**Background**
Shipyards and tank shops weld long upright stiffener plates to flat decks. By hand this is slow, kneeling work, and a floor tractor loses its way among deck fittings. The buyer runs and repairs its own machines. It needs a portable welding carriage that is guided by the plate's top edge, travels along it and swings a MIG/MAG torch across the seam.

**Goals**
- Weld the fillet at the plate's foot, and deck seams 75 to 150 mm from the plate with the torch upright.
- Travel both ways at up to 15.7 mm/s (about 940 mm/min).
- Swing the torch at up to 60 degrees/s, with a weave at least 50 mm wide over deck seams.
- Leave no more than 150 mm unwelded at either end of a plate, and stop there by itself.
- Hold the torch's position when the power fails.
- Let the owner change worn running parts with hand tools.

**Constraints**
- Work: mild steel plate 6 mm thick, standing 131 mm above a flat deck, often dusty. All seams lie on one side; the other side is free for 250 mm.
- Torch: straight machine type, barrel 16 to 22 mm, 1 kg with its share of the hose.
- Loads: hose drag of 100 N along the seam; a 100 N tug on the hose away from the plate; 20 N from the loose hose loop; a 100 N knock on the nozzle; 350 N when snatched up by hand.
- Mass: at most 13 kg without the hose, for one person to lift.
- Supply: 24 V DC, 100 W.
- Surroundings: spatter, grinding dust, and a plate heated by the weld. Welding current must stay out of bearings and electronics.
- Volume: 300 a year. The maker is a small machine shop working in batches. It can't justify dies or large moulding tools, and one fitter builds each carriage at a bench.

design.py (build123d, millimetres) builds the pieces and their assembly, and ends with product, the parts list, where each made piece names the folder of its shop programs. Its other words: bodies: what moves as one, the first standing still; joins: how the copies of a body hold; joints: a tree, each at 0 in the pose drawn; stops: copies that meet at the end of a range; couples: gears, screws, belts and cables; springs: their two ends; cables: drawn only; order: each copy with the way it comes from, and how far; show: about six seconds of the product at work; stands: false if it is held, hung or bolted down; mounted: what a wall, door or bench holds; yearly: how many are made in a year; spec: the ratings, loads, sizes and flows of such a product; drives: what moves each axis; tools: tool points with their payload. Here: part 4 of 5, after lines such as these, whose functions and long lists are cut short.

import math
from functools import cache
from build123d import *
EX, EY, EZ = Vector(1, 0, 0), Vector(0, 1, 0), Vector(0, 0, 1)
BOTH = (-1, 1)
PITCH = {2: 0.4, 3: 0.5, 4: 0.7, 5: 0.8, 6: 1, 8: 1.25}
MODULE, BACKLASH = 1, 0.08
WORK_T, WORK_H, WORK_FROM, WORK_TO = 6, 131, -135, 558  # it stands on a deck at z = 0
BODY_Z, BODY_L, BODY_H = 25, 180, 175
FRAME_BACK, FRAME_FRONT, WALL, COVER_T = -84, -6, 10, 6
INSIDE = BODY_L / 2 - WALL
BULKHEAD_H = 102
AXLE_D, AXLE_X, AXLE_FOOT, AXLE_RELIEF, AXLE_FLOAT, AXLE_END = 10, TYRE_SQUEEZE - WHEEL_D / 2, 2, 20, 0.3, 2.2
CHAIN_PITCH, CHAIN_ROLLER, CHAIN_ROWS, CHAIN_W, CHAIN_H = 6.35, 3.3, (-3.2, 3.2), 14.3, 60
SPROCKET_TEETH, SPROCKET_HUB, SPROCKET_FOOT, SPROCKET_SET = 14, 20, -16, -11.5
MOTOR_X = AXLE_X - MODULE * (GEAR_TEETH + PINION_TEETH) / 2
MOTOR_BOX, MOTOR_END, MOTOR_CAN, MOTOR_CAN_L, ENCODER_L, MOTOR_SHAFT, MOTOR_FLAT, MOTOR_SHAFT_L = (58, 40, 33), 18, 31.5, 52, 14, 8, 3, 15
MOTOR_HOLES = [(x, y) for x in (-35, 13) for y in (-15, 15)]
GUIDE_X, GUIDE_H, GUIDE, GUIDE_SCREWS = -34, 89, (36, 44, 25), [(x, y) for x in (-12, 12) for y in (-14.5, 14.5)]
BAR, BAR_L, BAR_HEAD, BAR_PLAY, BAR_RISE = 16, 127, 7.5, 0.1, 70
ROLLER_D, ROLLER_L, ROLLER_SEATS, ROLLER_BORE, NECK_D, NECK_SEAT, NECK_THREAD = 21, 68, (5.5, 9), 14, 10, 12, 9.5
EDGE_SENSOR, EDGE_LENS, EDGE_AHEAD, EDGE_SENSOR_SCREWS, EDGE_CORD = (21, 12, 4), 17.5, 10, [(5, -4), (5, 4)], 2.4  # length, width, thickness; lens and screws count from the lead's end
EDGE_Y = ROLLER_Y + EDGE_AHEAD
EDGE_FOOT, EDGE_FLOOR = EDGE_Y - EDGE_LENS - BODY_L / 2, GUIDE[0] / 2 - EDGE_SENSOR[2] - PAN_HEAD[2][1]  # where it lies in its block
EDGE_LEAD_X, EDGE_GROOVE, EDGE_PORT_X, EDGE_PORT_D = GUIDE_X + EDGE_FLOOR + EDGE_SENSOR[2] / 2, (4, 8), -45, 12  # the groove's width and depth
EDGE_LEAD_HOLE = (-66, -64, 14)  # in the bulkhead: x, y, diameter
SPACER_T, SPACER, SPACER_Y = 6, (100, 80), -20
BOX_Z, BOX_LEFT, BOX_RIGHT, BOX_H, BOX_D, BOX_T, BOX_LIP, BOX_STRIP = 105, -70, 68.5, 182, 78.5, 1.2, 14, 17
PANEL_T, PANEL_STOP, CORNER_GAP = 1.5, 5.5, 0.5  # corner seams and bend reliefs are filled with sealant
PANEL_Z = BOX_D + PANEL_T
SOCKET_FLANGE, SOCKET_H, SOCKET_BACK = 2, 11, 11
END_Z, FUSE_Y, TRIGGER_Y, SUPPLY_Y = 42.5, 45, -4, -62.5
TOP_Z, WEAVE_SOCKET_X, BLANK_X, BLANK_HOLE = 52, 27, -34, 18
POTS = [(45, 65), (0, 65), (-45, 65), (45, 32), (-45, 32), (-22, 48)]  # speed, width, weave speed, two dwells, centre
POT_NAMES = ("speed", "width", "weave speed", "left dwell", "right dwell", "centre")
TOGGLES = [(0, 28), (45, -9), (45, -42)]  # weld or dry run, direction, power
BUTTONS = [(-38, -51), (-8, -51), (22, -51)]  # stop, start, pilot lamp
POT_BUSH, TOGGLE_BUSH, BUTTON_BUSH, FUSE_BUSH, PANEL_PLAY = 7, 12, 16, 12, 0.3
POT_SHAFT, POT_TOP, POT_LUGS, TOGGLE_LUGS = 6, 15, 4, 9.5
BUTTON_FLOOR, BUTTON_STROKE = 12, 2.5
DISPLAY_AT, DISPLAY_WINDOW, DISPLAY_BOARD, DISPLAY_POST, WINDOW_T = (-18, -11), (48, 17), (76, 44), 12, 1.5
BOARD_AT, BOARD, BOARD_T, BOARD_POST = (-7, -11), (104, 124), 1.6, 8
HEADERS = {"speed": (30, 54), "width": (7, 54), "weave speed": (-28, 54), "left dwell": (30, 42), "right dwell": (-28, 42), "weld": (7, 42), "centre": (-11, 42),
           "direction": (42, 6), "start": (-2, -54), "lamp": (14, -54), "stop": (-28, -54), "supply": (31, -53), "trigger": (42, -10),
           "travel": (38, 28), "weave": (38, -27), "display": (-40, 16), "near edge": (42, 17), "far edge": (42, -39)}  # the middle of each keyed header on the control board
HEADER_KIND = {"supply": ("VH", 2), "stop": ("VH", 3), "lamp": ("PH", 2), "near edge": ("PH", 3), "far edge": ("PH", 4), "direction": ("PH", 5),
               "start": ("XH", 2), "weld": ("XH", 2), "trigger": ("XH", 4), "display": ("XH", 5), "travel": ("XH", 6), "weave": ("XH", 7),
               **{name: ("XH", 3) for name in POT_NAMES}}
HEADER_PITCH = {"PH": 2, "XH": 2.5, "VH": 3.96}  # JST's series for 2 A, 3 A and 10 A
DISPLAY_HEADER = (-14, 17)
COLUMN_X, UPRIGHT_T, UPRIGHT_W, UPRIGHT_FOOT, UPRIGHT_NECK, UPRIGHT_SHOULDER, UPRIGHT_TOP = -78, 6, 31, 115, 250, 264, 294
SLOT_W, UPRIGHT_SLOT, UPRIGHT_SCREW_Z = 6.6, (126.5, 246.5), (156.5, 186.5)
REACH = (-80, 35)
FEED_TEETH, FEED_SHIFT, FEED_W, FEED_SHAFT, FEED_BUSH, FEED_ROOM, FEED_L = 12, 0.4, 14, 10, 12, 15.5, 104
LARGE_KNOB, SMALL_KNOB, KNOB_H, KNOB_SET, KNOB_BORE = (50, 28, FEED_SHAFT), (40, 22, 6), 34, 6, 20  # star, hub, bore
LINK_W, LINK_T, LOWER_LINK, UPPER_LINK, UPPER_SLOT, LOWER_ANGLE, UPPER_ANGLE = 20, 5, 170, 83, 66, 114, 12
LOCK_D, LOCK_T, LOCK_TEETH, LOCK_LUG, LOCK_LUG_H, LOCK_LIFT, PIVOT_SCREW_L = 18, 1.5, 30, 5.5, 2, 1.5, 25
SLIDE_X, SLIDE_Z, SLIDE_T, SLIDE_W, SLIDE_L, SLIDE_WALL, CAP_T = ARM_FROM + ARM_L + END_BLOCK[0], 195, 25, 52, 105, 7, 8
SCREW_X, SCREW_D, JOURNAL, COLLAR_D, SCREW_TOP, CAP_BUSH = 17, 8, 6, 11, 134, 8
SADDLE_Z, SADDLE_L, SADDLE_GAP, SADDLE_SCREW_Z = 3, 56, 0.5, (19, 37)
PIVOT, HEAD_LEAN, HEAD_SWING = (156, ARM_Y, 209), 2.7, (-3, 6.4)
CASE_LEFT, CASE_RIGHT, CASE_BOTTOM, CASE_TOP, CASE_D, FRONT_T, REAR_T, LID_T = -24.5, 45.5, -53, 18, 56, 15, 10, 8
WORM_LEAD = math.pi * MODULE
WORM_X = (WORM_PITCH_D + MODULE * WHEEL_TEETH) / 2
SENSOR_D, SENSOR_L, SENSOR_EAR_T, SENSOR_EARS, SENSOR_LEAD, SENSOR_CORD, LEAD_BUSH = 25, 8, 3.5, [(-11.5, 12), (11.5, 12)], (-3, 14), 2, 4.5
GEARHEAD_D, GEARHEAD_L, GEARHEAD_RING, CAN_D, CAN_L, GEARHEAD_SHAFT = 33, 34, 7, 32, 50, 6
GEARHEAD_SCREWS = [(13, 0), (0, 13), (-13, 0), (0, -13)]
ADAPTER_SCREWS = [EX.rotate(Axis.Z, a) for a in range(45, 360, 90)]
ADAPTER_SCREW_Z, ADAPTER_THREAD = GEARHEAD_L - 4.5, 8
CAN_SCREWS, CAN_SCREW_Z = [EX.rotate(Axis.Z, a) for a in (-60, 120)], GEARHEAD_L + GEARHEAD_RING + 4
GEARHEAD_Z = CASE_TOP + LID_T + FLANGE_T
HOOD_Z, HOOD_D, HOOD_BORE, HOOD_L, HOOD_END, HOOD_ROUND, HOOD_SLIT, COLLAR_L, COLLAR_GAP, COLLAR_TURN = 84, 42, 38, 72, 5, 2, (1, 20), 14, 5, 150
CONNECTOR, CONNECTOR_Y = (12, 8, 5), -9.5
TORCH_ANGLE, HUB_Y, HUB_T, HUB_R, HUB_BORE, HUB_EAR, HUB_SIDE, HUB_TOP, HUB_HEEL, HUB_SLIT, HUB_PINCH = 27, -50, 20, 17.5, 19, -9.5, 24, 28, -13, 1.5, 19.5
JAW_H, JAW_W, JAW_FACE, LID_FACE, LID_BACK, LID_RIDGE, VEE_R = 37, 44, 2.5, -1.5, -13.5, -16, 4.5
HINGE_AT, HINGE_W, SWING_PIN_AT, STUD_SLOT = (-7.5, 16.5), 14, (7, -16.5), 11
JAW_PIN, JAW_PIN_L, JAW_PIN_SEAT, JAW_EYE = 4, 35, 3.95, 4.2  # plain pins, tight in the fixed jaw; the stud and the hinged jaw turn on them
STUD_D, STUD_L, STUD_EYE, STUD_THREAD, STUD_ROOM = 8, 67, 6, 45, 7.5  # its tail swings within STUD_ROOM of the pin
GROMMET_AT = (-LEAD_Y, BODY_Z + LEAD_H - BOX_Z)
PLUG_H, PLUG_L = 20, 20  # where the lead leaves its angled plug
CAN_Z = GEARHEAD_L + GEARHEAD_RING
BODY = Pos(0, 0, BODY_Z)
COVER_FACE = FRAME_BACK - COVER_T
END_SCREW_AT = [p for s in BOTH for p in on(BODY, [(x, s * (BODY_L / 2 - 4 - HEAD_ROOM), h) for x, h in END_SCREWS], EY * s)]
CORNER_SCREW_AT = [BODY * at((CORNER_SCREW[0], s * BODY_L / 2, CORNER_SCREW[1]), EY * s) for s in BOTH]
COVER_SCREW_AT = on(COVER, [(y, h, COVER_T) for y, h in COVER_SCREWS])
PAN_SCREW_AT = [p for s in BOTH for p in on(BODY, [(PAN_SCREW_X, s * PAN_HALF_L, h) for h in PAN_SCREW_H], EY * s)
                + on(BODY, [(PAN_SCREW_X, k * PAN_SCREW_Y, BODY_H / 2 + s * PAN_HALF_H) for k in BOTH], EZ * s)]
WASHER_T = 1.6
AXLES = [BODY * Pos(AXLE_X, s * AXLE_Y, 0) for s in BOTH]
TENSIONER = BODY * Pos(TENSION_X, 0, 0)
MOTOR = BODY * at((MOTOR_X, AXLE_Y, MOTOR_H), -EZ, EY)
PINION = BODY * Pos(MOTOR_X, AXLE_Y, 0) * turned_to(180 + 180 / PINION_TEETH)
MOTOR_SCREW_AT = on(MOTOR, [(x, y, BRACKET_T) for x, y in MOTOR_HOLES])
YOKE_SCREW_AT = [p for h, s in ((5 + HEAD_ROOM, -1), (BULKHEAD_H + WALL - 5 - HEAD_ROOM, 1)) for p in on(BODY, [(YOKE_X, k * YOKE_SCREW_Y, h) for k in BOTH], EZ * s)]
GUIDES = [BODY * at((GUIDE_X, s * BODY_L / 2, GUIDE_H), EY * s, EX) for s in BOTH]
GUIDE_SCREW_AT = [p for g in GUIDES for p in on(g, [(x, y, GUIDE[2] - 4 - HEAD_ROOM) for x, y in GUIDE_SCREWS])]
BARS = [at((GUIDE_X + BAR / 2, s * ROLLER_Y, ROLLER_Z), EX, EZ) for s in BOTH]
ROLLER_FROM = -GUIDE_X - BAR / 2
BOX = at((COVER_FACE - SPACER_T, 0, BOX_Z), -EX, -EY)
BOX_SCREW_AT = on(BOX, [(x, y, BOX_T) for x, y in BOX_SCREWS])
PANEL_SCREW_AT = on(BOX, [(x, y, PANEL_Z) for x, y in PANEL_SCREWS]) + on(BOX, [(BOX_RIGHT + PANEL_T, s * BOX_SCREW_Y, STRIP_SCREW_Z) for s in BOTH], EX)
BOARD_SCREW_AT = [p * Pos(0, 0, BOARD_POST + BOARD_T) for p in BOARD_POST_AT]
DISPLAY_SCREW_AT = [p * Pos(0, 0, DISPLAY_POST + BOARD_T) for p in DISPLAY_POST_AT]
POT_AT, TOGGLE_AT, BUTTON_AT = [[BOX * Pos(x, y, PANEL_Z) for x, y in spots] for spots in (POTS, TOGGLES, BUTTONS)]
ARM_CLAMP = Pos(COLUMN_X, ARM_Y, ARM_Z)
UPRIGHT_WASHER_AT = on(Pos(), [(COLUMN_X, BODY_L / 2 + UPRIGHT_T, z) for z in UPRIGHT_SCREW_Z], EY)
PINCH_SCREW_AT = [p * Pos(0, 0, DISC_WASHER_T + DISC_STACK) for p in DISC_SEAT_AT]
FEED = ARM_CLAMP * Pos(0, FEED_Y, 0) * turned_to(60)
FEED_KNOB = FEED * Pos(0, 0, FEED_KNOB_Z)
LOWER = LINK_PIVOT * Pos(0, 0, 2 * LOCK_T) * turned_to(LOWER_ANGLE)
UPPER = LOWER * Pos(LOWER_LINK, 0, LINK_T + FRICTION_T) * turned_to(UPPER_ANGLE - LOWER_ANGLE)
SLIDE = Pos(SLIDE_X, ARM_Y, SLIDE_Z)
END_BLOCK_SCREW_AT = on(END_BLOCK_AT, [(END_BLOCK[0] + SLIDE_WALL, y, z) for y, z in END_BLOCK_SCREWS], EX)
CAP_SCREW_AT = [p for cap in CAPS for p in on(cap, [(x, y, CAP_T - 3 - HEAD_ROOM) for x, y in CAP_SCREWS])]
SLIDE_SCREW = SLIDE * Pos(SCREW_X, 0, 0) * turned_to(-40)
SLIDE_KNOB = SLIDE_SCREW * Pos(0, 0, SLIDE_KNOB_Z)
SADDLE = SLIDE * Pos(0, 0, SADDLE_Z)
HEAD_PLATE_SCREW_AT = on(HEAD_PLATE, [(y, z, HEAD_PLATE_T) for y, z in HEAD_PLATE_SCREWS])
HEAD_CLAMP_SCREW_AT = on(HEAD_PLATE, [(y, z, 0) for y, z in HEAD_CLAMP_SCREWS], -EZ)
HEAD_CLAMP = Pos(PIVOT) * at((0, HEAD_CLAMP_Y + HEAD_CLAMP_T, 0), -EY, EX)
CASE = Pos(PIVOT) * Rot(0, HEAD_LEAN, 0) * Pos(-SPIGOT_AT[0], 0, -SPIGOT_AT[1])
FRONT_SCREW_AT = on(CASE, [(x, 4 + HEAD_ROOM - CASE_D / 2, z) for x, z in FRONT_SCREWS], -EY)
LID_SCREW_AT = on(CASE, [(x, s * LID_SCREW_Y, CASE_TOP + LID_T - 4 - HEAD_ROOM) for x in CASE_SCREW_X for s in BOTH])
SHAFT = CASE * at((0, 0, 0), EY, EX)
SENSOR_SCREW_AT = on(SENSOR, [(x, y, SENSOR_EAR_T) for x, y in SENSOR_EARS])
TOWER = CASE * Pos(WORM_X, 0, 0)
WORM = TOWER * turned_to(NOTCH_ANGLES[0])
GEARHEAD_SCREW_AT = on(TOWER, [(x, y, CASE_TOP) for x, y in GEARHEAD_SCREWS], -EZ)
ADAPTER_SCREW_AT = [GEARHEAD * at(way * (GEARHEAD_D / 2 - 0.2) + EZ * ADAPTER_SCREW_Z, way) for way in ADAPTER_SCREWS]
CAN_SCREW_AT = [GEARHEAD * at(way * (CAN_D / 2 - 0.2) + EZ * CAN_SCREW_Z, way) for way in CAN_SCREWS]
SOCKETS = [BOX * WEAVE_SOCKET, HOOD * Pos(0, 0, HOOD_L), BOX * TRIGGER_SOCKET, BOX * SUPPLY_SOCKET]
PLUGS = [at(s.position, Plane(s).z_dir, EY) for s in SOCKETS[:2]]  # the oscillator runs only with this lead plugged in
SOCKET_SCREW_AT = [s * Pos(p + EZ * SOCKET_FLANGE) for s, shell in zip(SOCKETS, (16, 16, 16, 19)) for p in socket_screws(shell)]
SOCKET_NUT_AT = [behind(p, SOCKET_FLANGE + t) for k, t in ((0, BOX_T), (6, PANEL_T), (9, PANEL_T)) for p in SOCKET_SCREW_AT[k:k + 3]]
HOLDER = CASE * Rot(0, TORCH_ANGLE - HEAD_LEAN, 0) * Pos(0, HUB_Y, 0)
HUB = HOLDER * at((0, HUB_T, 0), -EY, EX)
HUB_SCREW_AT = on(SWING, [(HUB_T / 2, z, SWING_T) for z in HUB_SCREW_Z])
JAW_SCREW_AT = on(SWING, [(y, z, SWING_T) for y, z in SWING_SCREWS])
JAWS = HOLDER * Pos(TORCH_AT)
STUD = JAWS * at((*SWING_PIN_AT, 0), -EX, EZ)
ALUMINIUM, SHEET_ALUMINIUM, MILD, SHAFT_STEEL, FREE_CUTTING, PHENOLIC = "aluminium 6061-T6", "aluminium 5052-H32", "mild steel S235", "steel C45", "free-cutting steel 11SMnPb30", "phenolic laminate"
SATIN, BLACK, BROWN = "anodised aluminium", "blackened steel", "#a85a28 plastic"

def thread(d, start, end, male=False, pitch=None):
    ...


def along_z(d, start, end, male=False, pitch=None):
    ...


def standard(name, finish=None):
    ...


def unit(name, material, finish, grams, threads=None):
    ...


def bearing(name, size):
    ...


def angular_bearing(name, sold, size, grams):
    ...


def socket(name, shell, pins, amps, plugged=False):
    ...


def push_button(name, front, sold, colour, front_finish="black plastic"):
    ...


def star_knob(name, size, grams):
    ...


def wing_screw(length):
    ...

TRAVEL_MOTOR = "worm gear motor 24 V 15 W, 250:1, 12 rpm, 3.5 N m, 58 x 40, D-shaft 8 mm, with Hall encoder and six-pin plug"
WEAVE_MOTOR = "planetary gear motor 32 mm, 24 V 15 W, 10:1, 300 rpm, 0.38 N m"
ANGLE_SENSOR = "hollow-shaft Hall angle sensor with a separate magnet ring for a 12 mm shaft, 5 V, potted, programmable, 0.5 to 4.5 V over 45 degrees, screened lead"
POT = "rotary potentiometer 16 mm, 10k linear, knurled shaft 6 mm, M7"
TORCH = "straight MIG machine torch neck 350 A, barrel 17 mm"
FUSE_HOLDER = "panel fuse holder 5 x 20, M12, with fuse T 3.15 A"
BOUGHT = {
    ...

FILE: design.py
    **{name: standard(size) for name, size in (
        ("Pinion set screw", "ISO4026 M3x4"), ("Worm set screw", "ISO4026 M3x4"), ("Jack screw", "ISO4026 M3x4"), ("Knob set screw", "ISO4026 M4x6"), ("Socket nut", "ISO4032 M3"), ("Elbow nut", "ISO4032 M6"),
        ("Peg nut", "ISO4032 M6"), ("Anchor washer", "ISO7089 M6"), ("Upright washer", "ISO7089 M6"), ("Clinch nut", "CLINCH M3"), ("Board standoff", "STANDOFF M3x8"),
        ("Display standoff", "STANDOFF M3x12"), ("Gearbox dowel", "ISO2338 4x14"), ("Lid dowel", "ISO2338 3x10"), ("Clamp dowel", "ISO2338 4x10"),
        ("Jaw pin", f"ISO2338 {JAW_PIN}x{JAW_PIN_L}"), ("Wheel set screw", "ISO4026 M4x6"), ("Sprocket set screw", "ISO4026 M5x5"), ("Spring seat", "ISO7089 M5"))},
    **bearing("Axle bearing", 6000), **bearing("Roller bearing", 688), **bearing("Weave bearing", 6901), **bearing("Pinion bearing", 6801),
    **angular_bearing("Worm foot bearing", "726 AC", 626, (2, 6)), **angular_bearing("Worm head bearing", "71801 AC-2RS", 6801, (2, 4)),  # sealed: it lies under the flange's notches
    "Worm wheel": unit("throated worm wheel, module 1, 30 teeth, for a single right-hand worm of 12 mm, bore 12, keyway 4, pin hole 2, centrifugally cast CuSn12Ni", "phosphor bronze", "bronze", 65),
    **{name: unit("large washer ISO 7093 M6", "mild steel", "zinc steel", 2.8) for name in ("Link washer", "Tension washer")},
    "Head retaining washer": unit("penny washer 6.4 x 30 x 1.5", "mild steel", "zinc steel", 7.9),
    "Toothed washer": unit(f"serrated locking plate 6.4 x {LOCK_D}, {LOCK_TEETH} radial teeth, with lug, hardened", "sintered steel", BLACK, 2.8),
    "Disc springs": {**unit("five disc springs DIN 2093 A, 10 x 5.2 x 0.5, in series, 3.75 free, 150 N at 3.35", "spring steel", BLACK, 1.1), "flexible": True},
    "Bar wing screw": wing_screw(16), "Pivot wing screw": wing_screw(PIVOT_SCREW_L), "Elbow wing screw": wing_screw(20),
    "Friction washer": unit("friction washer 6.4 x 18 x 1, brake lining", "bakelite", "black plastic", 0.4),
    "Weave key": unit("parallel key DIN6885 A 4 x 4 x 14, steel C45", SHAFT_STEEL, "bright steel", 1.65),
    "Spigot key": unit("parallel key DIN6885 A 5 x 5 x 14, steel C45", SHAFT_STEEL, "bright steel", 2.55),
    **{name: {**unit("shaft circlip DIN 471 10 x 1, groove 9.6 x 1.1", "spring steel", BLACK, 0.4), "flexible": True} for name in ("Axle circlip", "Tension circlip")},
    "Roller circlip": {**unit("shaft circlip DIN 471 8 x 0.8, groove 7.6 x 0.9", "spring steel", BLACK, 0.2), "flexible": True},
    "Bracket post": unit("spacer sleeve 4.3 x 8 x 15, steel", "mild steel", "zinc steel", 4.2),
    "Feed bush": unit("wrapped composite bush 10 x 12 x 15", "bronze", "bronze", 4),
    "Rod bush": unit("wrapped composite bush 8 x 10 x 12", "bronze", "bronze", 2.6),
    "Screw bush": unit("flanged wrapped composite bush 6 x 8 x 8, flange 12", "bronze", "bronze", 1.7),
    "Weave shim": unit("shim ring DIN 988 12 x 18 x 0.5", "steel", "bright steel", 0.55),
    "Shaft seal": unit("rotary shaft seal 12 x 22 x 7, type A, nbr", "rubber", "black rubber", 4.1),
    "Sprocket": unit("sprocket 04C-2, duplex, 14 teeth, bore 10, M5 set screw hole", SHAFT_STEEL, "steel", 51, [thread(5, (SPROCKET_HUB / 2, 0, SPROCKET_SET), (AXLE_D / 2, 0, SPROCKET_SET))]),
    "Chain": unit("roller chain 04C-2, stainless 304, duplex, 48 pitches, one of them a connecting link with spring clip", "stainless steel 304", "stainless steel", 86),
    **{f"{side} edge sensor": unit(f"flat photoelectric sensor 21 x 12 x 4, background suppression, pulsed light, range 1 to 30 mm, IP67, NPN light-on, 10 to 30 V, 20 mA, lead with {pins}-pin plug", "PBT-GF30", "black plastic", 1.5)
       for side, pins in (("Near", "three"), ("Far", "four"))},
    "Magnet": unit("neodymium block magnet N42SH 40 x 30 x 15, 150 C", "neodymium", "nickel", 135),
    "Handle": unit("bridge handle, M6 at 120 mm, polyamide", "PA6-GF30", "black plastic", 70),
    "Travel motor": unit(TRAVEL_MOTOR, "zinc alloy", "zinc alloy", 410, [thread(4, (x, y, 0), (x, y, -6)) for x, y in MOTOR_HOLES]),
    "Travel motor shaft": unit(TRAVEL_MOTOR, "steel", "steel", 17),
    "Weave gearhead": unit(WEAVE_MOTOR, "steel", BLACK, 130, [thread(3, (x, y, 0), (x, y, 6)) for x, y in GEARHEAD_SCREWS]
                           + [thread(4, *[way * (GEARHEAD_D / 2 - depth) + EZ * ADAPTER_SCREW_Z for depth in (0, ADAPTER_THREAD)]) for way in ADAPTER_SCREWS]),
    "Weave motor adapter": unit(WEAVE_MOTOR, "aluminium", "aluminium", 14),
    "Weave motor": unit(WEAVE_MOTOR, "steel", BLACK, 170, [thread(4, *[way * (CAN_D / 2 - depth) + EZ * CAN_SCREW_Z for depth in (0, ADAPTER_THREAD)]) for way in CAN_SCREWS]),
    "Weave motor shaft": unit(WEAVE_MOTOR, "steel", "steel", 6),
    **{name: standard("ISO4026 M4x6", "stainless steel") for name in ("Adapter screw", "Can screw")},  # they come with the gear motor
    "Motor connector": unit("wire-to-wire connector, five ways, 2 mm pitch, keyed, 2 A, plug and socket", "PA6", "white plastic", 0.6),
    "Angle sensor": unit(ANGLE_SENSOR, "PBT-GF30", "black plastic", 6),
    "Angle sensor rotor": unit(ANGLE_SENSOR, "steel", "steel", 4),
    "Hose clip": unit("worm-drive hose clip 32 to 50 mm, band 12, stainless", "stainless steel 304", "stainless steel", 22),
    "Clamping lever": unit("slim ratchet clamping lever, stud M6 x 30, hub 15 mm, zinc", "zinc alloy", "black paint", 55, along_z(6, 0, -30, True)),
    **star_knob("Feed knob", LARGE_KNOB, 45), **star_knob("Slide knob", SMALL_KNOB, 27),
    "Potentiometer": unit(POT, "zinc steel", "zinc steel", 8, along_z(POT_BUSH, -1, 5, True, 0.75)),
    "Potentiometer nut": unit(POT, "brass", "nickel", 0.8, along_z(POT_BUSH, 0, 2.5, pitch=0.75)),
    "Speed knob": unit("push-on control knob 17 x 19.5, fluted, 6 mm shaft", "ABS", "black plastic", 4),
    "Weave knob": unit("push-on control knob 17 x 13.5 with skirt, 6 mm shaft", "ABS", "black plastic", 3),
    "Toggle switch": unit("toggle switch M12, SPDT, 10 A 250 V", "bakelite", "black plastic", 27, along_z(TOGGLE_BUSH, -1, 8, True, 1)),
    "Toggle boot": unit("sealing boot for toggle switches, with M12 nut moulded in", "brass", "black rubber", 5, along_z(TOGGLE_BUSH, 0, 8, pitch=1)),
    **push_button("Stop button", "Stop plunger", "panel push button 16 mm, latching, normally closed, 5 A, red", "#c81e32 plastic"),
    **push_button("Start button", "Start plunger", "panel push button 16 mm, momentary, 3 A, blue", "#1e5ab4 plastic"),
    **push_button("Pilot lamp", "Pilot lens", "LED pilot lamp 16 mm, 5 V", "grey plastic", "white plastic"),
    "Button nut": unit("panel nut M16 x 1", "brass", "nickel", 2.8, along_z(BUTTON_BUSH, 0, 3, pitch=1)),
    "Fuse holder": unit(FUSE_HOLDER, "bakelite", "black plastic", 8, along_z(FUSE_BUSH, -14, -0.5, True, 1)),
    "Fuse holder nut": unit(FUSE_HOLDER, "PA6", "black plastic", 0.4, along_z(FUSE_BUSH, 0, 3, pitch=1)),
    "Blanking plug": unit("hole plug 18 mm, domed head 22, nylon", "PA6", "black plastic", 1),
    "Grommet": unit("split rubber grommet for a 20 mm hole, 20 x 8, 1.2 mm panel", "rubber", "black rubber", 2),
    "Cover grommet": unit("split rubber grommet for a 20 mm hole, 20 x 8, 6 mm panel", "rubber", "black rubber", 3.6),
    "Lead bush": unit("push-in rubber cable bush for a 4.5 mm hole and a 2 mm lead, nbr", "rubber", "black rubber", 0.15),
    **socket("Weave socket", 16, 5, 5, plugged=True), **socket("Trigger socket", 16, 2, 7), **socket("Supply socket", 19, 4, 10),
    "Lead plug": unit("GX aviation connector, 16 mm angled cable plug with cord clamp, 5 pins, keyed, 5 A", "zinc alloy", "nickel", 16, along_z(16, SOCKET_FLANGE + 1, SOCKET_H, pitch=1)),
    "Torch body": unit(TORCH, "brass", "brass", 190), "Torch sleeve": unit(TORCH, "bakelite", "black plastic", 20),
    "Torch nozzle": unit(TORCH, "copper", "dark grey steel", 70), "Torch seal": unit(TORCH, "silicone", "#d8321e rubber", 0.3), "Torch screw": unit(TORCH, "steel", BLACK, 0.2),
}


def named(*names):
    """Copy names: a piece's first copy, (piece, last) or (piece, first, last)."""
    out = []
    for name in names:
        piece, *numbers = name if isinstance(name, tuple) else (name, 1)
        out += [f"{piece}-{k}" for k in range(numbers[0] if len(numbers) > 1 else 1, numbers[-1] + 1)]
    return out


def one(piece, k):
    return piece, k, k


def pair(piece, k):
    """The two copies that belong to side k."""
    return piece, 2 * k - 1, 2 * k


def point(place, *xyz):
    return [round(v, 3) for v in (place * Pos(*xyz)).position]


def heading(place, way=EZ):
    return [round(v, 6) for v in (place * Pos(way)).position - place.position]


def joint(name, kind, parent, place, way, limits=None, **more):
    return {"name": name, "type": kind, "on": parent, "moves": name, "at": point(place, 0, 0, 0), "axis": list(way), **({"range": list(limits)} if limits else {}), **more}


def join(how, *pairs):
    return [[*named(a, b), how] for a, b in pairs]


def put(*names, way=EZ, travel=60, **more):
    straight = {} if {"path", "in_place"} & set(more) else {"from": [round(v, 6) for v in way], "travel": travel}
    return {"put": [n for name in names for n in ([name] if name[0] == "@" else named(name))], **straight, **more}


def driven(piece, places, first=1, last=None, travel=45):
    """Steps that put in screws or nuts along their own axes, all that point one way in one step."""
    ways = {}
    for k, place in list(enumerate(places, 1))[first - 1:last]:
        ways.setdefault(tuple(heading(place)), []).append(one(piece, k))
    return [put(*names, way=way, travel=travel) for way, names in ways.items()]


def rings(name, k=1):
    return one(f"{name} inner", k), one(f"{name} outer", k)


def whole_socket(name, k=1):
    return one(name, k), one(f"{name} insert", k), one(f"{name} pins", k)


def group(name, *steps):
    return {"group": name, "steps": list(steps)}


SIDES = {1: "near", 2: "far"}
AXLE_NAMES = {1: "Idle axle", 2: "Drive axle"}
SLIDE_RANGE = (-SADDLE_Z, SLIDE_L - 1 - SADDLE_Z - SADDLE_L)
FEED_RATIO, SLIDE_RATIO = math.pi * MODULE * FEED_TEETH / 360, -PITCH[SCREW_D] / 360
HEIGHT_RANGE = (UPRIGHT_SCREW_Z[1] - UPRIGHT_SLOT[1], UPRIGHT_SCREW_Z[0] - UPRIGHT_SLOT[0])
NUT_SLACK, PIVOT_SLACK = 5 * 360, 360 * LOCK_LIFT / PITCH[6]
TORCH_PARTS = ("Torch body", "Torch screw", "Torch sleeve", "Torch nozzle", "Torch seal")
TOWER_UP, TORCH_UP, TORCH_SIDE = Vector(heading(CASE)), Vector(heading(HOLDER)), Vector(heading(HOLDER, EX))

BODIES = {
    "work": named("Work plate"),
    **{f"{side} axle": named(AXLE_NAMES[k], *[pair(piece, k) for piece in ("Wheel hub", "Tyre", "Wheel set screw", "Axle bearing inner")], *[one(piece, k) for piece in ("Sprocket", "Sprocket set screw", "Axle circlip")])
       + (named("Axle gear", one("Axle circlip", 3)) if k == 2 else []) for k, side in SIDES.items()},
    "tension roller": named("Tension roller"),
    "travel motor": named("Travel motor shaft", "Motor pinion", "Pinion set screw", "Pinion bearing inner"),
    **{f"{side} bar": named(one("Roller bar", k), one("Roller axle", k), one("Roller axle screw", k), pair("Roller bearing inner", k), one("Roller circlip", k)) for k, side in SIDES.items()},
    **{f"{side} roller": named(one("Roller", k), pair("Roller bearing outer", k)) for k, side in SIDES.items()},
    "arm height": named("Upright", "Arm clamp", ("Clamp dowel", 2), "Clamp screw", "Key screw", "Arm key", ("Friction screw", 2), ("Spring seat", 2), ("Disc springs", 2), "Feed bush", "Toothed washer"),
    "pivot screw": named("Pivot wing screw", "Link washer"),
    "cable arm": named("Lower link", ("Link washer", 2, 3), one("Toothed washer", 2), "Friction washer", "Elbow wing screw", "Elbow nut"),
    "cable elbow": named("Upper link", "Cable peg", ("Peg nut", 2)),
    "feed knob": named("Feed pinion", "Knob spacer", "Feed knob", "Feed knob cap", "Knob set screw"),
    "arm reach": named("Cross arm", "End block", "Spigot key", "Slide housing", ("End block screw", 4), "Arm screw", ("Slide cap", 2), ("Slide cap screw", 8), ("Screw bush", 2), ("Slide rod", 2)),
    "slide knob": named("Slide screw", "Slide knob", "Slide knob cap", one("Knob set screw", 2)),
    "fine slide": named("Saddle", ("Rod bush", 4), "Slide nut", "Head plate", ("Head plate screw", 4), "Head clamp", ("Head clamp screw", 2), "Clamping lever"),
    "head lean": named("Gearbox", ("Jack screw", 2), "Head retaining washer", "Head retaining screw", ("Can screw", 2), "Weave spring",
                       "Front cover", ("Gearbox dowel", 2), ("Front screw", 4), "Gearbox lid", "Lead bush", ("Lid screw", 4), ("Weave bearing outer", 2), "Shaft seal", "Angle sensor",
                       ("Sensor screw", 2), ("Lid dowel", 2), "Bearing plug", "Worm foot bearing outer", "Worm head bearing outer", "Motor flange", "Weave gearhead", "Weave motor adapter", "Weave motor",
                       ("Adapter screw", 4), "Motor connector", ("Gearhead screw", 4), "Cover collar", "Motor cover", "Hose clip", *whole_socket("Weave socket", 2), ("Socket screw", 4, 6), one("Lead plug", 2)),
    "worm": named("Worm", "Worm set screw", "Worm foot bearing inner", "Worm head bearing inner", "Weave motor shaft"),
    "weave": named("Weave shaft", "Worm wheel", "Weave key", "Weave shim", "Shaft end disc", ("Weave bearing inner", 2), "Angle sensor rotor", ("Insulating bush", 2)),
    "torch angle": named("Split hub", "Hub pinch screw", "Swing plate", ("Hub screw", 2), ("Jaw screw", 2), "Fixed jaw", ("Jaw pin", 2), *TORCH_PARTS),
    "jaw": named("Hinged jaw"),
    "stud": named("Swing stud"),
    "hand nut": named("Hand nut"),
    "stop button": named("Stop plunger"),
    "start button": named("Start plunger"),
    "travel": named(
        "Bottom plate", "Bulkhead", "Top plate", "Near end plate", "Far end plate", ("End screw", len(END_SCREW_AT)), "Body cover", "Cover grommet", ("Cover screw", len(COVER_SCREW_AT)), "Belly pan",
        ("Corner screw", 2), "Near edge sensor", "Far edge sensor", ("Edge sensor screw", 4), "Tension post", "Tension circlip", "Tension washer", "Tension screw",
        ("Pan screw", 8), "Handle", ("Handle screw", 2), "Anchor washer", "Anchor screw", ("Axle bearing outer", 4), "Pinion bearing outer", "Chain", "Travel motor", "Motor bracket", ("Motor screw", 4),
        ("Bracket post", 3), ("Bracket screw", 3), "Magnet yoke", ("Yoke screw", 4), ("Magnet", 2), ("Guide block", 2), ("Guide screw", 8), ("Bar wing screw", 2), ("Upright washer", 2),
        ("Upright screw", 2), "Box spacer", "Box shell", ("Box screw", 4), ("Clinch nut", 6), "Grommet", ("Board standoff", 4), "Control board", ("Board screw", 4), "Box cover",
        ("Panel screw", 6), "Display window", ("Display standoff", 4), "Display board", ("Display screw", 4), ("Potentiometer", 6), ("Potentiometer nut", 6), "Speed knob",
        ("Weave knob", 5), ("Toggle switch", 3), ("Toggle boot", 3), "Stop button", "Start button", "Pilot lamp", "Pilot lens", ("Button nut", 3),
        "Fuse holder", "Fuse holder nut", "Blanking plug", *whole_socket("Weave socket"), *whole_socket("Trigger socket"), *whole_socket("Supply socket"), ("Socket screw", 3),
        ("Socket screw", 7, 12), ("Socket nut", 9), "Lead plug"),
}

JOINTS = [
    # No track guides the carriage: it rests on its rollers, the magnets hold its tyres to the plate, and it is peeled off by its handle
    joint("travel", "slide", "work", Pos(0, 0, WORK_H), EY, (WORK_FROM + EDGE_Y, WORK_TO - EDGE_Y), lifts_off=True),  # the edge sensors end it
    *[joint(f"{side} axle", "hinge", "travel", AXLES[k - 1] * Pos(0, 0, CHAIN_H), EZ) for k, side in SIDES.items()],
    joint("tension roller", "hinge", "travel", TENSIONER * Pos(0, 0, CHAIN_H), EZ),
    joint("travel motor", "hinge", "travel", MOTOR, EZ),
    *[joint(f"{side} bar", "slide", "travel", GUIDES[k - 1], EZ, (0, BAR_RISE), comes_out=True, holds_by=named(one("Bar wing screw", k), one("Roller bar", k))) for k, side in SIDES.items()],
    *[joint(f"{side} roller", "hinge", f"{side} bar", BARS[k - 1] * Pos(0, 0, ROLLER_FROM + ROLLER_L / 2), EX) for k, side in SIDES.items()],
    joint("arm height", "slide", "travel", UPRIGHT_WASHER_AT[0], EZ, HEIGHT_RANGE, after={"slide knob": 25 / SLIDE_RATIO}, holds_by=named("Upright washer", "Upright")),
    joint("pivot screw", "screw", "arm height", LOWER, -EY, (0, 360 * (PIVOT_SCREW_L - WASHER_T - LINK_T - 2 * LOCK_T - UPRIGHT_T) / PITCH[6]), pitch=PITCH[6], comes_out=True),
    joint("cable arm", "turn-slide", "arm height", LOWER, -EY, holds_by=named(("Toothed washer", 2)), range={"slide": [0, LOCK_LIFT], "turn": [-60, 120]},
          after={"pivot screw": PIVOT_SLACK, "cable arm.slide": LOCK_LIFT}),
    joint("cable elbow", "hinge", "cable arm", UPPER, -EY, (-66, 270), holds_by=named("Friction washer", "Upper link")),
    joint("feed knob", "hinge", "arm height", FEED, EZ, [mm / FEED_RATIO for mm in REACH], after={"torch angle": -TORCH_ANGLE}),

    joint("arm reach", "slide", "arm height", ARM_CLAMP, EX, REACH, holds_by=named("Arm clamp", "Cross arm")),
    joint("slide knob", "hinge", "arm reach", SLIDE_SCREW, EZ, [mm / SLIDE_RATIO for mm in SLIDE_RANGE[::-1]]),
    joint("fine slide", "slide", "arm reach", SADDLE * Pos(SCREW_X, 0, SADDLE_L / 2), EZ, SLIDE_RANGE),
    joint("head lean", "hinge", "fine slide", HEAD_CLAMP, EY, [a - HEAD_LEAN for a in HEAD_SWING], holds_by=named("Head clamp", "Gearbox")),
    # The controller limits the weave to 8 degrees each way about a centre that shifts by 12. The width is set to the joint: about 1 degree in a fillet, up to 8 with the torch square to the work.
    joint("weave", "hinge", "head lean", CASE, EY, (-20, 20), after={"feed knob": REACH[1] / FEED_RATIO}),
    joint("worm", "hinge", "head lean", TOWER, heading(TOWER)),
    joint("torch angle", "hinge", "weave", HUB, EY, (-295, 45 - TORCH_ANGLE), after={"feed knob": REACH[1] / FEED_RATIO}, holds_by=named("Split hub", "Insulating bush")),
    joint("stud", "hinge", "torch angle", STUD, heading(HOLDER), (0, 119), after={"hand nut": NUT_SLACK}, holds_by=named("Hand nut", "Hinged jaw")),
    joint("hand nut", "screw", "stud", STUD, heading(STUD), (0, 360 * (STUD_L - STUD_EYE - SWING_PIN_AT[0] + LID_BACK) / PITCH[STUD_D]), pitch=PITCH[STUD_D], comes_out=True),
    joint("jaw", "hinge", "torch angle", JAWS * Pos(*HINGE_AT, 0), heading(HOLDER), (-163, 0), after={"hand nut": NUT_SLACK, "stud": 90}, holds_by=named("Hand nut", "Hinged jaw")),
    *[joint(f"{name} button", "slide", "travel", place, EX, (0, BUTTON_STROKE)) for name, place in zip(("stop", "start"), BUTTON_AT)],
]

JOINS = [
    *join("overmould", *[(one("Tyre", k), one("Wheel hub", k)) for k in range(1, 5)]),
    *join("glue", *[(one("Magnet", k), "Magnet yoke") for k in SIDES], ("Display window", "Box cover"), ("Shaft end disc", "Weave shaft"), ("Angle sensor rotor", "Weave shaft"), ("Motor connector", "Weave motor")),
    *join("snap", ("Blanking plug", "Box shell")),
    *join("clamp", ("Hose clip", "Motor cover")),
    # Retaining compound: a strong one holds the worm wheel; a weak one, 8 MPa at most, holds the bearings, so that hand tools part them
    *join("glue", ("Worm wheel", "Weave shaft"),
          *[(one("Axle bearing outer", k), "Bottom plate" if k % 2 else "Bulkhead") for k in range(1, 5)], ("Pinion bearing outer", "Bulkhead"),
          *[(one("Roller bearing outer", k), one("Roller", (k + 1) // 2)) for k in range(1, 5)],
          ("Weave bearing outer", "Front cover"), (one("Weave bearing outer", 2), "Gearbox"), ("Worm head bearing outer", "Gearbox lid"), ("Worm foot bearing outer", "Gearbox"), ("Worm foot bearing inner", "Worm")),
    *join("press",
          *[(one("Clinch nut", k), "Box shell") for k in range(1, 7)], *[(one("Board standoff", k), "Box shell") for k in range(1, 5)], *[(one("Display standoff", k), "Box cover") for k in range(1, 5)],
          ("Speed knob", "Potentiometer"), *[(one("Weave knob", k), one("Potentiometer", k + 1)) for k in range(1, 6)],
          ("Pilot lens", "Pilot lamp"), ("Feed knob cap", "Feed knob"), ("Slide knob cap", "Slide knob"),
          ("Feed bush", "Arm clamp"), ("Cross arm", "End block"), ("Slide nut", "Saddle"), *[(one("Rod bush", k), "Saddle") for k in range(1, 5)],
          *[(one("Screw bush", k), one("Slide cap", k)) for k in SIDES], *[(one("Gearbox dowel", k), "Gearbox") for k in SIDES], *[(one("Jaw pin", k), "Fixed jaw") for k in SIDES],
          ("Lead bush", "Gearbox lid"), ("Shaft seal", "Front cover"),
          *[(one("Lid dowel", k), "Gearbox") for k in SIDES], *[(one("Clamp dowel", k), "Arm clamp") for k in SIDES],
          # These are slit and only spring on; the hose clip and the hub's pinch screw then squeeze them tight
          ("Cover collar", "Weave motor"), ("Cover collar", "Motor cover"), *[("Weave shaft", one("Insulating bush", k)) for k in SIDES],
          *[joined for name in (("Weave socket", 1), ("Weave socket", 2), ("Trigger socket",), ("Supply socket",)) for shell, insert, pins in [whole_socket(*name)] for joined in ((insert, shell), (pins, insert))]),
]


def axle_steps(k):
    return group(f"{SIDES[k]} axle", put(AXLE_NAMES[k]), put(one("Sprocket", k), travel=90), put(one("Sprocket set screw", k), way=EX),
                 put(f"@wheel {2 * k - 1}", way=-EZ), put(f"@wheel {2 * k}", travel=70), put(one("Wheel set screw", 2 * k - 1), way=EX))


def guide_steps(k):
    return group(f"{SIDES[k]} guide", put(one("Guide block", k)), put(f"{SIDES[k].capitalize()} edge sensor", way=EX), put(pair("Edge sensor screw", k), way=EX))


def roller_steps(k):
    return [group(f"{SIDES[k]} roller", put(one("Roller", k)), put(*rings("Roller bearing", 2 * k - 1), way=-EX), put(*rings("Roller bearing", 2 * k), way=EX)),
            group(f"{SIDES[k]} bar", put(one("Roller bar", k)), put(one("Roller axle", k), way=EX), put(one("Roller axle screw", k), way=-EX),
                  put(f"@{SIDES[k]} roller", way=EX, travel=80), put(one("Roller circlip", k), way=EX))]


# Set screws, and all screws of the drive, the rollers and the head, go in with medium threadlocker. Gears, chain, worm and cross arm are greased.
ORDER = [
    *[group(f"wheel {k}", put(one("Wheel hub", k)), put(one("Tyre", k))) for k in range(1, 5)],
    axle_steps(1), axle_steps(2), guide_steps(1), guide_steps(2),
    group("bulkhead", put("Bulkhead"), put(*rings("Axle bearing", 2), way=-EZ), put(*rings("Axle bearing", 4), way=-EZ), put(*rings("Pinion bearing"))),
    group("tensioner", put("Tension post"), put("Tension roller"), put("Tension circlip")),
    group("magnets", put("Magnet yoke"), put(("Magnet", 2), way=EX)),
    group("gear motor", put("Travel motor", "Travel motor shaft"), put("Motor bracket", way=-EZ), *driven("Motor screw", MOTOR_SCREW_AT), put("Motor pinion", way=-EZ),
          put("Pinion set screw", way=heading(PINION, EX))),
    *roller_steps(1), *roller_steps(2),
    group("box shell", put("Box shell"), put(("Clinch nut", 5, 6), path=[[0, 6, 0], [-20, 0, 0], [0, -30, 0]]), put(("Clinch nut", 4), way=EX, travel=10), put(("Board standoff", 4), way=EX), put("Blanking plug"),
          put(*whole_socket("Weave socket")), *driven("Socket screw", SOCKET_SCREW_AT, 1, 3), *driven("Socket nut", SOCKET_NUT_AT, 1, 3, 10)),
    group("panel", put("Box cover"), put(("Display standoff", 4), way=-EX), put("Display window", way=EX), put("Display board", way=EX), *driven("Display screw", DISPLAY_SCREW_AT),
          put(("Potentiometer", 6), ("Toggle switch", 3), way=EX), put(("Potentiometer nut", 6), ("Toggle boot", 3), way=-EX), put("Speed knob", ("Weave knob", 5), way=-EX),
          put("Stop button", "Stop plunger", way=-EX), put("Start button", "Start plunger", way=-EX), put("Pilot lamp", "Pilot lens", way=-EX), put(("Button nut", 3), way=EX, travel=25),
          put("Fuse holder", way=-EY), put("Fuse holder nut", way=EY, travel=32), put(*whole_socket("Trigger socket"), way=-EY), put(*whole_socket("Supply socket"), way=-EY),
          *driven("Socket screw", SOCKET_SCREW_AT, 7, 12), *driven("Socket nut", SOCKET_NUT_AT, 4, 9, 8)),
    group("saddle", put("Saddle"), put("Slide nut", ("Rod bush", 2), way=-EZ), put(("Rod bush", 3, 4)), put("Slide screw", way=-EZ, travel=140), put(("Slide rod", 2), travel=120)),
    *[group(f"cap {k}", put(one("Slide cap", k)), put(one("Screw bush", k), way=EZ if k == 1 else -EZ)) for k in SIDES],
    group("arm", put("Cross arm"), put("Spigot key", way=EY), put("End block", way=EX), put("Slide housing", way=EX), *driven("End block screw", END_BLOCK_SCREW_AT), put("Arm screw", way=EX),
          put("@saddle", way=EX), put("@cap 1", way=-EZ), put("@cap 2"), *driven("Slide cap screw", CAP_SCREW_AT), put("Slide knob", "Slide knob cap"),
          put(one("Knob set screw", 2), way=heading(SLIDE_KNOB, EX)), put("Head plate", way=EX), *driven("Head plate screw", HEAD_PLATE_SCREW_AT), put("Head clamp", way=EX),
          *driven("Head clamp screw", HEAD_CLAMP_SCREW_AT)),
    group("cable elbow", put("Cable peg"), put("Peg nut", way=EY), put("Upper link", way=EY), put(one("Peg nut", 2), way=EY)),
    group("column", put("Arm clamp"), put("Feed bush"), put("@arm", way=EX, travel=90), put("Arm key"), put(("Spring seat", 2), way=EY), put(("Disc springs", 2), way=EY),
          *driven("Friction screw", PINCH_SCREW_AT), put("Feed pinion", way=-EZ, travel=120),
          put("Knob spacer", travel=80), put("Feed knob", "Feed knob cap"), put("Knob set screw", way=heading(FEED_KNOB, EX)),
          put(("Clamp dowel", 2), way=-EY), put("Upright", way=-EY), put("Clamp screw", "Key screw", way=-EY)),
    group("lid", put("Gearbox lid"), put("Lead bush", way=TOWER_UP), put(*rings("Worm head bearing"), way=-TOWER_UP), put("Motor flange", way=TOWER_UP),
          put("Weave gearhead", "Weave motor adapter", "Weave motor", "Weave motor shaft", way=TOWER_UP), *driven("Adapter screw", ADAPTER_SCREW_AT), *driven("Can screw", CAN_SCREW_AT),
          *driven("Gearhead screw", GEARHEAD_SCREW_AT), put("Motor connector", way=TOWER_UP)),
    group("weave shaft", put("Weave shaft"), put("Weave key", way=heading(SHAFT, EX)), put("Worm wheel", way=EY), put("Weave shim", way=EY), put("Angle sensor rotor", way=EY),
          put("Weave spring", way=-EY), put("Shaft end disc", way=-EY)),
    group("front cover", put("Front cover"), put(*rings("Weave bearing"), way=EY), put("Shaft seal", way=-EY)),
    group("motor cover", put("Motor cover"), put(*whole_socket("Weave socket", 2), way=TOWER_UP), *driven("Socket screw", SOCKET_SCREW_AT, 4, 6)),
    group("oscillator", put("Gearbox"), put(*rings("Weave bearing", 2), way=-EY), put(("Jack screw", 2), way=EY), put("Angle sensor", way=-EY), *driven("Sensor screw", SENSOR_SCREW_AT),
          put(("Gearbox dowel", 2), way=-EY), put(("Lid dowel", 2), way=TOWER_UP), put("@weave shaft", way=-EY), put("@front cover", way=-EY), *driven("Front screw", FRONT_SCREW_AT),
          put("Worm", way=TOWER_UP, lead=round(WORM_LEAD, 4), at=point(TOWER, 0, 0, 0)), put(*rings("Worm foot bearing"), way=-TOWER_UP), put("Bearing plug", way=-TOWER_UP), put("@lid", way=TOWER_UP),
          *driven("Lid screw", LID_SCREW_AT), put("Worm set screw", way=heading(WORM, EX)),  # the plug is set now, before the bearings' compound hardens; the motor then winds the spring, three turns of the worm, and the sensor is zeroed
          put("Cover collar", way=TOWER_UP), put("@motor cover", way=TOWER_UP, travel=80), put("Hose clip", way=TOWER_UP, travel=100)),
    group("holder", put("Fixed jaw"), put("Swing stud", way=-EY), put("Hinged jaw", way=-TORCH_SIDE, travel=70), put(("Jaw pin", 2), way=TORCH_UP), put("Swing plate", way=TORCH_SIDE),
          *driven("Jaw screw", JAW_SCREW_AT), put("Split hub", way=-TORCH_SIDE), *driven("Hub screw", HUB_SCREW_AT), put("Insulating bush", way=-EY, travel=15),
          put(one("Insulating bush", 2), way=EY, travel=15)),
    put("Bottom plate"), put(*rings("Axle bearing")), put(*rings("Axle bearing", 3)), put("@near axle"), put("@far axle"), put(("Axle circlip", 2), way=-EZ),
    put("@magnets"), *driven("Yoke screw", YOKE_SCREW_AT, 1, 2), put("@tensioner"), put("Tension washer", way=-EZ), put("Tension screw", way=-EZ),
    put("Chain", in_place="threaded"),  # open, between the magnets and round the sprockets; with the tension post slack, its connecting link closes it on the back run
    put("@bulkhead"), *driven("Yoke screw", YOKE_SCREW_AT, 3, 4), put(one("Wheel set screw", 2), one("Wheel set screw", 4), way=EX), put("Axle gear"), put(one("Axle circlip", 3)),
    put(("Bracket post", 3)), put("@gear motor"), put(("Bracket screw", 3)), put("Near end plate", way=-EY), put("Far end plate", way=EY), put("Top plate"),
    *driven("End screw", END_SCREW_AT), *driven("Corner screw", CORNER_SCREW_AT),
    put("@near guide", way=-EY), put("@far guide", way=EY), *driven("Guide screw", GUIDE_SCREW_AT),  # the sensors' leads go in first, and up through the bulkhead
    put("Body cover", way=-EX), put("Cover grommet", way=-EX, travel=15), *driven("Cover screw", COVER_SCREW_AT), put("Belly pan", way=EX), *driven("Pan screw", PAN_SCREW_AT),
    put("Handle"), put(("Handle screw", 2)), put("Anchor washer", way=-EY), put("Anchor screw", way=-EY),
    put("@near bar", travel=140), put("@far bar", travel=140), *driven("Bar wing screw", GUIDES),
    put("Box spacer", way=-EX), put("@box shell", way=-EX), *driven("Box screw", BOX_SCREW_AT), put("Grommet", way=-EX, travel=10), put("Control board", way=-EX, travel=90), *driven("Board screw", BOARD_SCREW_AT),
    put("@panel", way=-EX, travel=90), *driven("Panel screw", PANEL_SCREW_AT),
    put("@column", way=EY), put(("Upright washer", 2), way=EY), put(("Upright screw", 2), way=EY),
    put("@oscillator", way=-EY, travel=25), put("Head retaining washer", way=EY), put("Head retaining screw", way=EY), put("Clamping lever"),
    put("@holder", way=-EY, travel=25), put("Hub pinch screw", way=-TORCH_SIDE, travel=28),
    put(*TORCH_PARTS, way=-TORCH_UP, travel=110), put("Hand nut", way=-TORCH_SIDE, travel=40),
    *[put(name, way=-EY, travel=20) for name in ("Toothed washer", one("Toothed washer", 2), "Lower link")], put("Friction washer", way=-EY), put("@cable elbow", way=-EY),
    put(("Link washer", 2), way=-EY, travel=20), put("Pivot wing screw", "Elbow wing screw", way=-EY, travel=28),
    put(one("Link washer", 3), way=EY), put("Elbow nut", way=EY), *driven("Lead plug", SOCKETS[:2]),
    put("Work plate", way=-EZ, travel=140),
]


def stations(body, frame, *stops):
    return [[body, point(frame, *p), heading(frame, Vector(way).normalized())] for p, way in stops]


def cable(d, colour, *runs):
    return {"d": d, "finish": f"{colour} plastic", "through": [stop for run in runs for stop in run]}


def box_wire(d, colour, *stops):
    return cable(d, colour, stations("travel", BOX, *stops))


def panel_wire(d, colour, start, plug):
    """A lead from the cover to the control board. It loops along the box, so that the cover lifts 120 mm clear while it is plugged in."""
    (x, y, _), _ = start
    (plug_x, plug_y, _), _ = plug
    x, s = min(x, LOOP_X), -1 if y + plug_y > 0 else 1
    return box_wire(d, colour, start, ((x, y + s * LOOP_R, LOOP_Z + LOOP_R), EY * s), (((x + plug_x) / 2, s * LOOP_Y, LOOP_Z), -EZ), ((plug_x, plug_y + s * 2 * LOOP_R, LOOP_Z - LOOP_R), EY * -s), plug)


def header(name, way=None):
    """Where a lead's keyed plug, or one of its ways, sits on the control board."""
    series, ways = HEADER_KIND[name]
    along = HEADER_PITCH[series] * (way - (ways + 1) / 2) if way else 0
    return (BOARD_AT[0] + HEADERS[name][0] + along, BOARD_AT[1] + HEADERS[name][1], BOARD_POST + BOARD_T), -EZ


POT_BACK, TOGGLE_BACK, BUTTON_BACK, PIN_BACK = BOX_D - POT_LUGS, BOX_D - 26, PANEL_Z - 22, SOCKET_BACK + 3
END_PINS, FUSE_BACK = BOX_RIGHT + PANEL_T - PIN_BACK, BOX_RIGHT + PANEL_T - 30
POWER_X, POWER_Y = TOGGLES[2]
POWER_WIRE = 1.8  # 0.5 mm2, to suit the VH crimp contacts
LOOP_X, LOOP_Y, LOOP_Z, LOOP_R = 32, 72, 37, 10
LEAD_HOLE = Vector(*EDGE_LEAD_HOLE[:2], 0)
IN_GROOVE, MOTOR_TOP = BODY_L / 2 - EDGE_GROOVE[1] + EDGE_CORD / 2 + 0.1, GEARHEAD_Z + CAN_Z + CAN_L
CONNECTOR_TOP, COIL_R = MOTOR_TOP + CONNECTOR[2], 14
COLLAR_WAY = EX.rotate(Axis.Z, COLLAR_TURN)
IN_COLLAR, HOOD_PINS = COLLAR_WAY * (CAN_D + HOOD_BORE) / 4, HOOD_Z + HOOD_L - PIN_BACK
SLEEVE_D, SLEEVED = 4.5, [((SENSOR_LEAD[0] - WORM_X, SENSOR_LEAD[1], CASE_TOP + LID_T + 1), EZ), (COLLAR_WAY * 22.5 + EZ * 44, (0.3, -0.2, 1)), (COLLAR_WAY * 19.3 + EZ * 64, EZ)]

# Rails and leads
# 24 V, 4 A: outside supply -> supply socket -> fuse T 3.15 A -> power toggle -> supply header, behind a diode against wrong polarity.
# It carries 1.9 A as rated and 2.8 A at most, on 0.5 mm2 wire and VH plugs.
# 24 V for the drives: supply rail -> stop header -> stop button (normally closed, latching). It feeds both motor drivers and the trigger relay, so stop cuts all three.
# 5 V, 0.5 A: step-down module for 9 to 72 V on the control board -> controller, encoder, angle sensor, potentiometers, display and lamp. Both boards are varnished.
# A suppressor diode holds the supply rail under 42 V in a surge or when a motor brakes; the motor drivers stand 45 V, the capacitors 50.
# Travel motor, 0.9 A rated, limited to 1.35 A: driver U2 -> travel header -> six-core lead through the grommets; its Hall encoder's A and B go through filters to INT0 and INT1.
# Weave motor, 0.9 A rated, limited to 1.35 A: driver U3 -> weave header -> box socket -> five-core lead -> motor cover socket -> coiled ribbon -> motor connector.
# Angle sensor: three cores of the same lead, in a screen of their own that lies on the plugs' shells -> pull-down, filter and clamp diodes -> ADC7.
# Outside 0.3 to 4.7 V, as with a broken or shorted core, the controller stops both motors and the arc.
# Edge sensors, 20 mA each, from the supply rail through 100 ohms and a 27 V zener diode: edge headers -> dividers and filters -> PD4 and PB4. When the leading one loses the plate, or its lead breaks, travel that way and the arc stop.
# Potentiometers -> filters -> ADC0 to ADC5; weld and direction toggles and start button -> inputs with pull-ups; relay contact -> trigger header -> trigger socket, free of potential; the lamp lights with the relay.
# Welding current, wire and gas reach the torch through the welder's own hose, which is left out; phenolic jaws and bushes keep that current out of the bearings.
CABLES = [
    box_wire(POWER_WIRE, "red", ((END_PINS, SUPPLY_Y + 2.7, END_Z + 2.7), -EX), ((28, SUPPLY_Y + 30, END_Z - 6), EY), ((24, FUSE_Y - 20, END_Z - 2), EY), ((FUSE_BACK, FUSE_Y, END_Z), EX)),
    box_wire(POWER_WIRE, "red", ((FUSE_BACK + 3, FUSE_Y - 4, END_Z), -EY), ((POWER_X, POWER_Y + 26, END_Z - 6), -EY), ((POWER_X, POWER_Y + TOGGLE_LUGS, TOGGLE_BACK), EZ)),
    panel_wire(POWER_WIRE, "red", ((POWER_X, POWER_Y, TOGGLE_BACK), -EZ), header("supply", 1)),
    panel_wire(POWER_WIRE, "black", ((END_PINS, SUPPLY_Y - 2.7, END_Z + 2.7), -EX), header("supply", 2)),
    *[panel_wire(1.2, colour, ((x + 5 * pin, y - 11, POT_BACK), -EZ), header(name, pin + 2))
      for (x, y), name in zip(POTS, POT_NAMES) for pin, colour in ((-1, "red"), (0, "white"), (1, "black"))],
    *[panel_wire(1.2, "grey", ((x, y + TOGGLE_LUGS * lug, TOGGLE_BACK), -EZ), header(name, lug + 2))
      for (x, y), (name, lugs) in zip(TOGGLES, (("weld", (-1, 0)), ("direction", (-1, 0, 1)))) for lug in lugs],
    *[panel_wire(d, colour, ((x + 6 * pin, y, BUTTON_BACK), -EZ), header(name, way))
      for (x, y), (name, d, colour) in zip(BUTTONS, (("stop", POWER_WIRE, "red"), ("start", 1.2, "blue"), ("lamp", 1.2, "white"))) for pin, way in ((-0.5, 1), (0.5, HEADER_KIND[name][1]))],
    panel_wire(3, "grey", ((DISPLAY_AT[0] + DISPLAY_HEADER[0], DISPLAY_AT[1] + DISPLAY_HEADER[1], PANEL_Z - DISPLAY_POST - BOARD_T), -EZ), header("display")),
    *[panel_wire(1.6, "yellow", ((END_PINS, TRIGGER_Y + 3.2 * s, END_Z), -EX), header("trigger", way)) for way, s in enumerate(BOTH, 1)],
    box_wire(4, "grey", ((WEAVE_SOCKET_X, BOX_H / 2 - PIN_BACK, TOP_Z), -EY), ((18, -8, TOP_Z - 8), -EY), header("weave")),
    box_wire(4.5, "black", ((GROMMET_AT[0] - 1.5, GROMMET_AT[1], COVER_FACE - SPACER_T - MOTOR_X + MOTOR_CAN / 2 - 1), EZ), ((GROMMET_AT[0] - 1.5, GROMMET_AT[1], 8), EZ),
             ((20, 70, 40), -EX), ((-5, 45, 44), -EY), ((15, 17, 36), EX), header("travel")),
    *[cable(EDGE_CORD, "black",
            stations("travel", BODY, ((EDGE_LEAD_X, s * (BODY_L / 2 + EDGE_FOOT), GUIDE_H), EY * -s), *[((x, s * IN_GROOVE, GUIDE_H), -EX) for x in (EDGE_LEAD_X - 7.5, EDGE_PORT_X + 5)],
                     ((EDGE_PORT_X - 5, s * (INSIDE - 5), GUIDE_H - 2), (-0.4, -s, -0.5)), *way, (LEAD_HOLE + (0, 2 * s, BULKHEAD_H - 10), EZ), (LEAD_HOLE + (0, 2 * s, BULKHEAD_H + 20), EZ)),
            stations("travel", BOX, *[((GROMMET_AT[0] + 2, GROMMET_AT[1] + 1.3 * s, z), EZ) for z in (-SPACER_T - COVER_T - 3, 8)], ((36, 48 + 2 * s, 30), -EY), header(name)))
      for s, name, way in ((-1, "near edge", [((-58, -67, 82), (-1, 0.3, 0))]), (1, "far edge", [((-74, 45, 36), -EY), ((-74, -35, 36), -EY)]))],
    cable(5, "black", stations("travel", PLUGS[0], ((PLUG_L, 0, PLUG_H), EX)),
          stations("travel", Pos(), ((-146, 65, 205), (0, 1, -0.35)), ((-135, 112, 160), (0.4, 0.6, -0.6)), ((-92, 155, 150), (0.6, 0.5, 0.5))),
          stations("arm height", ARM_CLAMP, ((22, 72, -42), (1, 0.3, 0.2))), stations("arm reach", SLIDE, ((5, 108, 12), EX)),
          stations("head lean", TOWER, ((12, 78, 45), (0, -0.4, 1)), ((0, 44, HOOD_Z + HOOD_L - 4), EZ)), stations("head lean", PLUGS[1], ((PLUG_L, 0, PLUG_H), -EX))),
    *[cable(1.4, colour, stations("head lean", TOWER, ((s * 10.25, 0, MOTOR_TOP + 3), EZ), ((s * 7, CONNECTOR_Y / 2, CONNECTOR_TOP + 5), (-s, -1.5, 0)), ((s * 4, CONNECTOR_Y, CONNECTOR_TOP), -EZ)))
      for s, colour in zip(BOTH, ("black", "red"))],
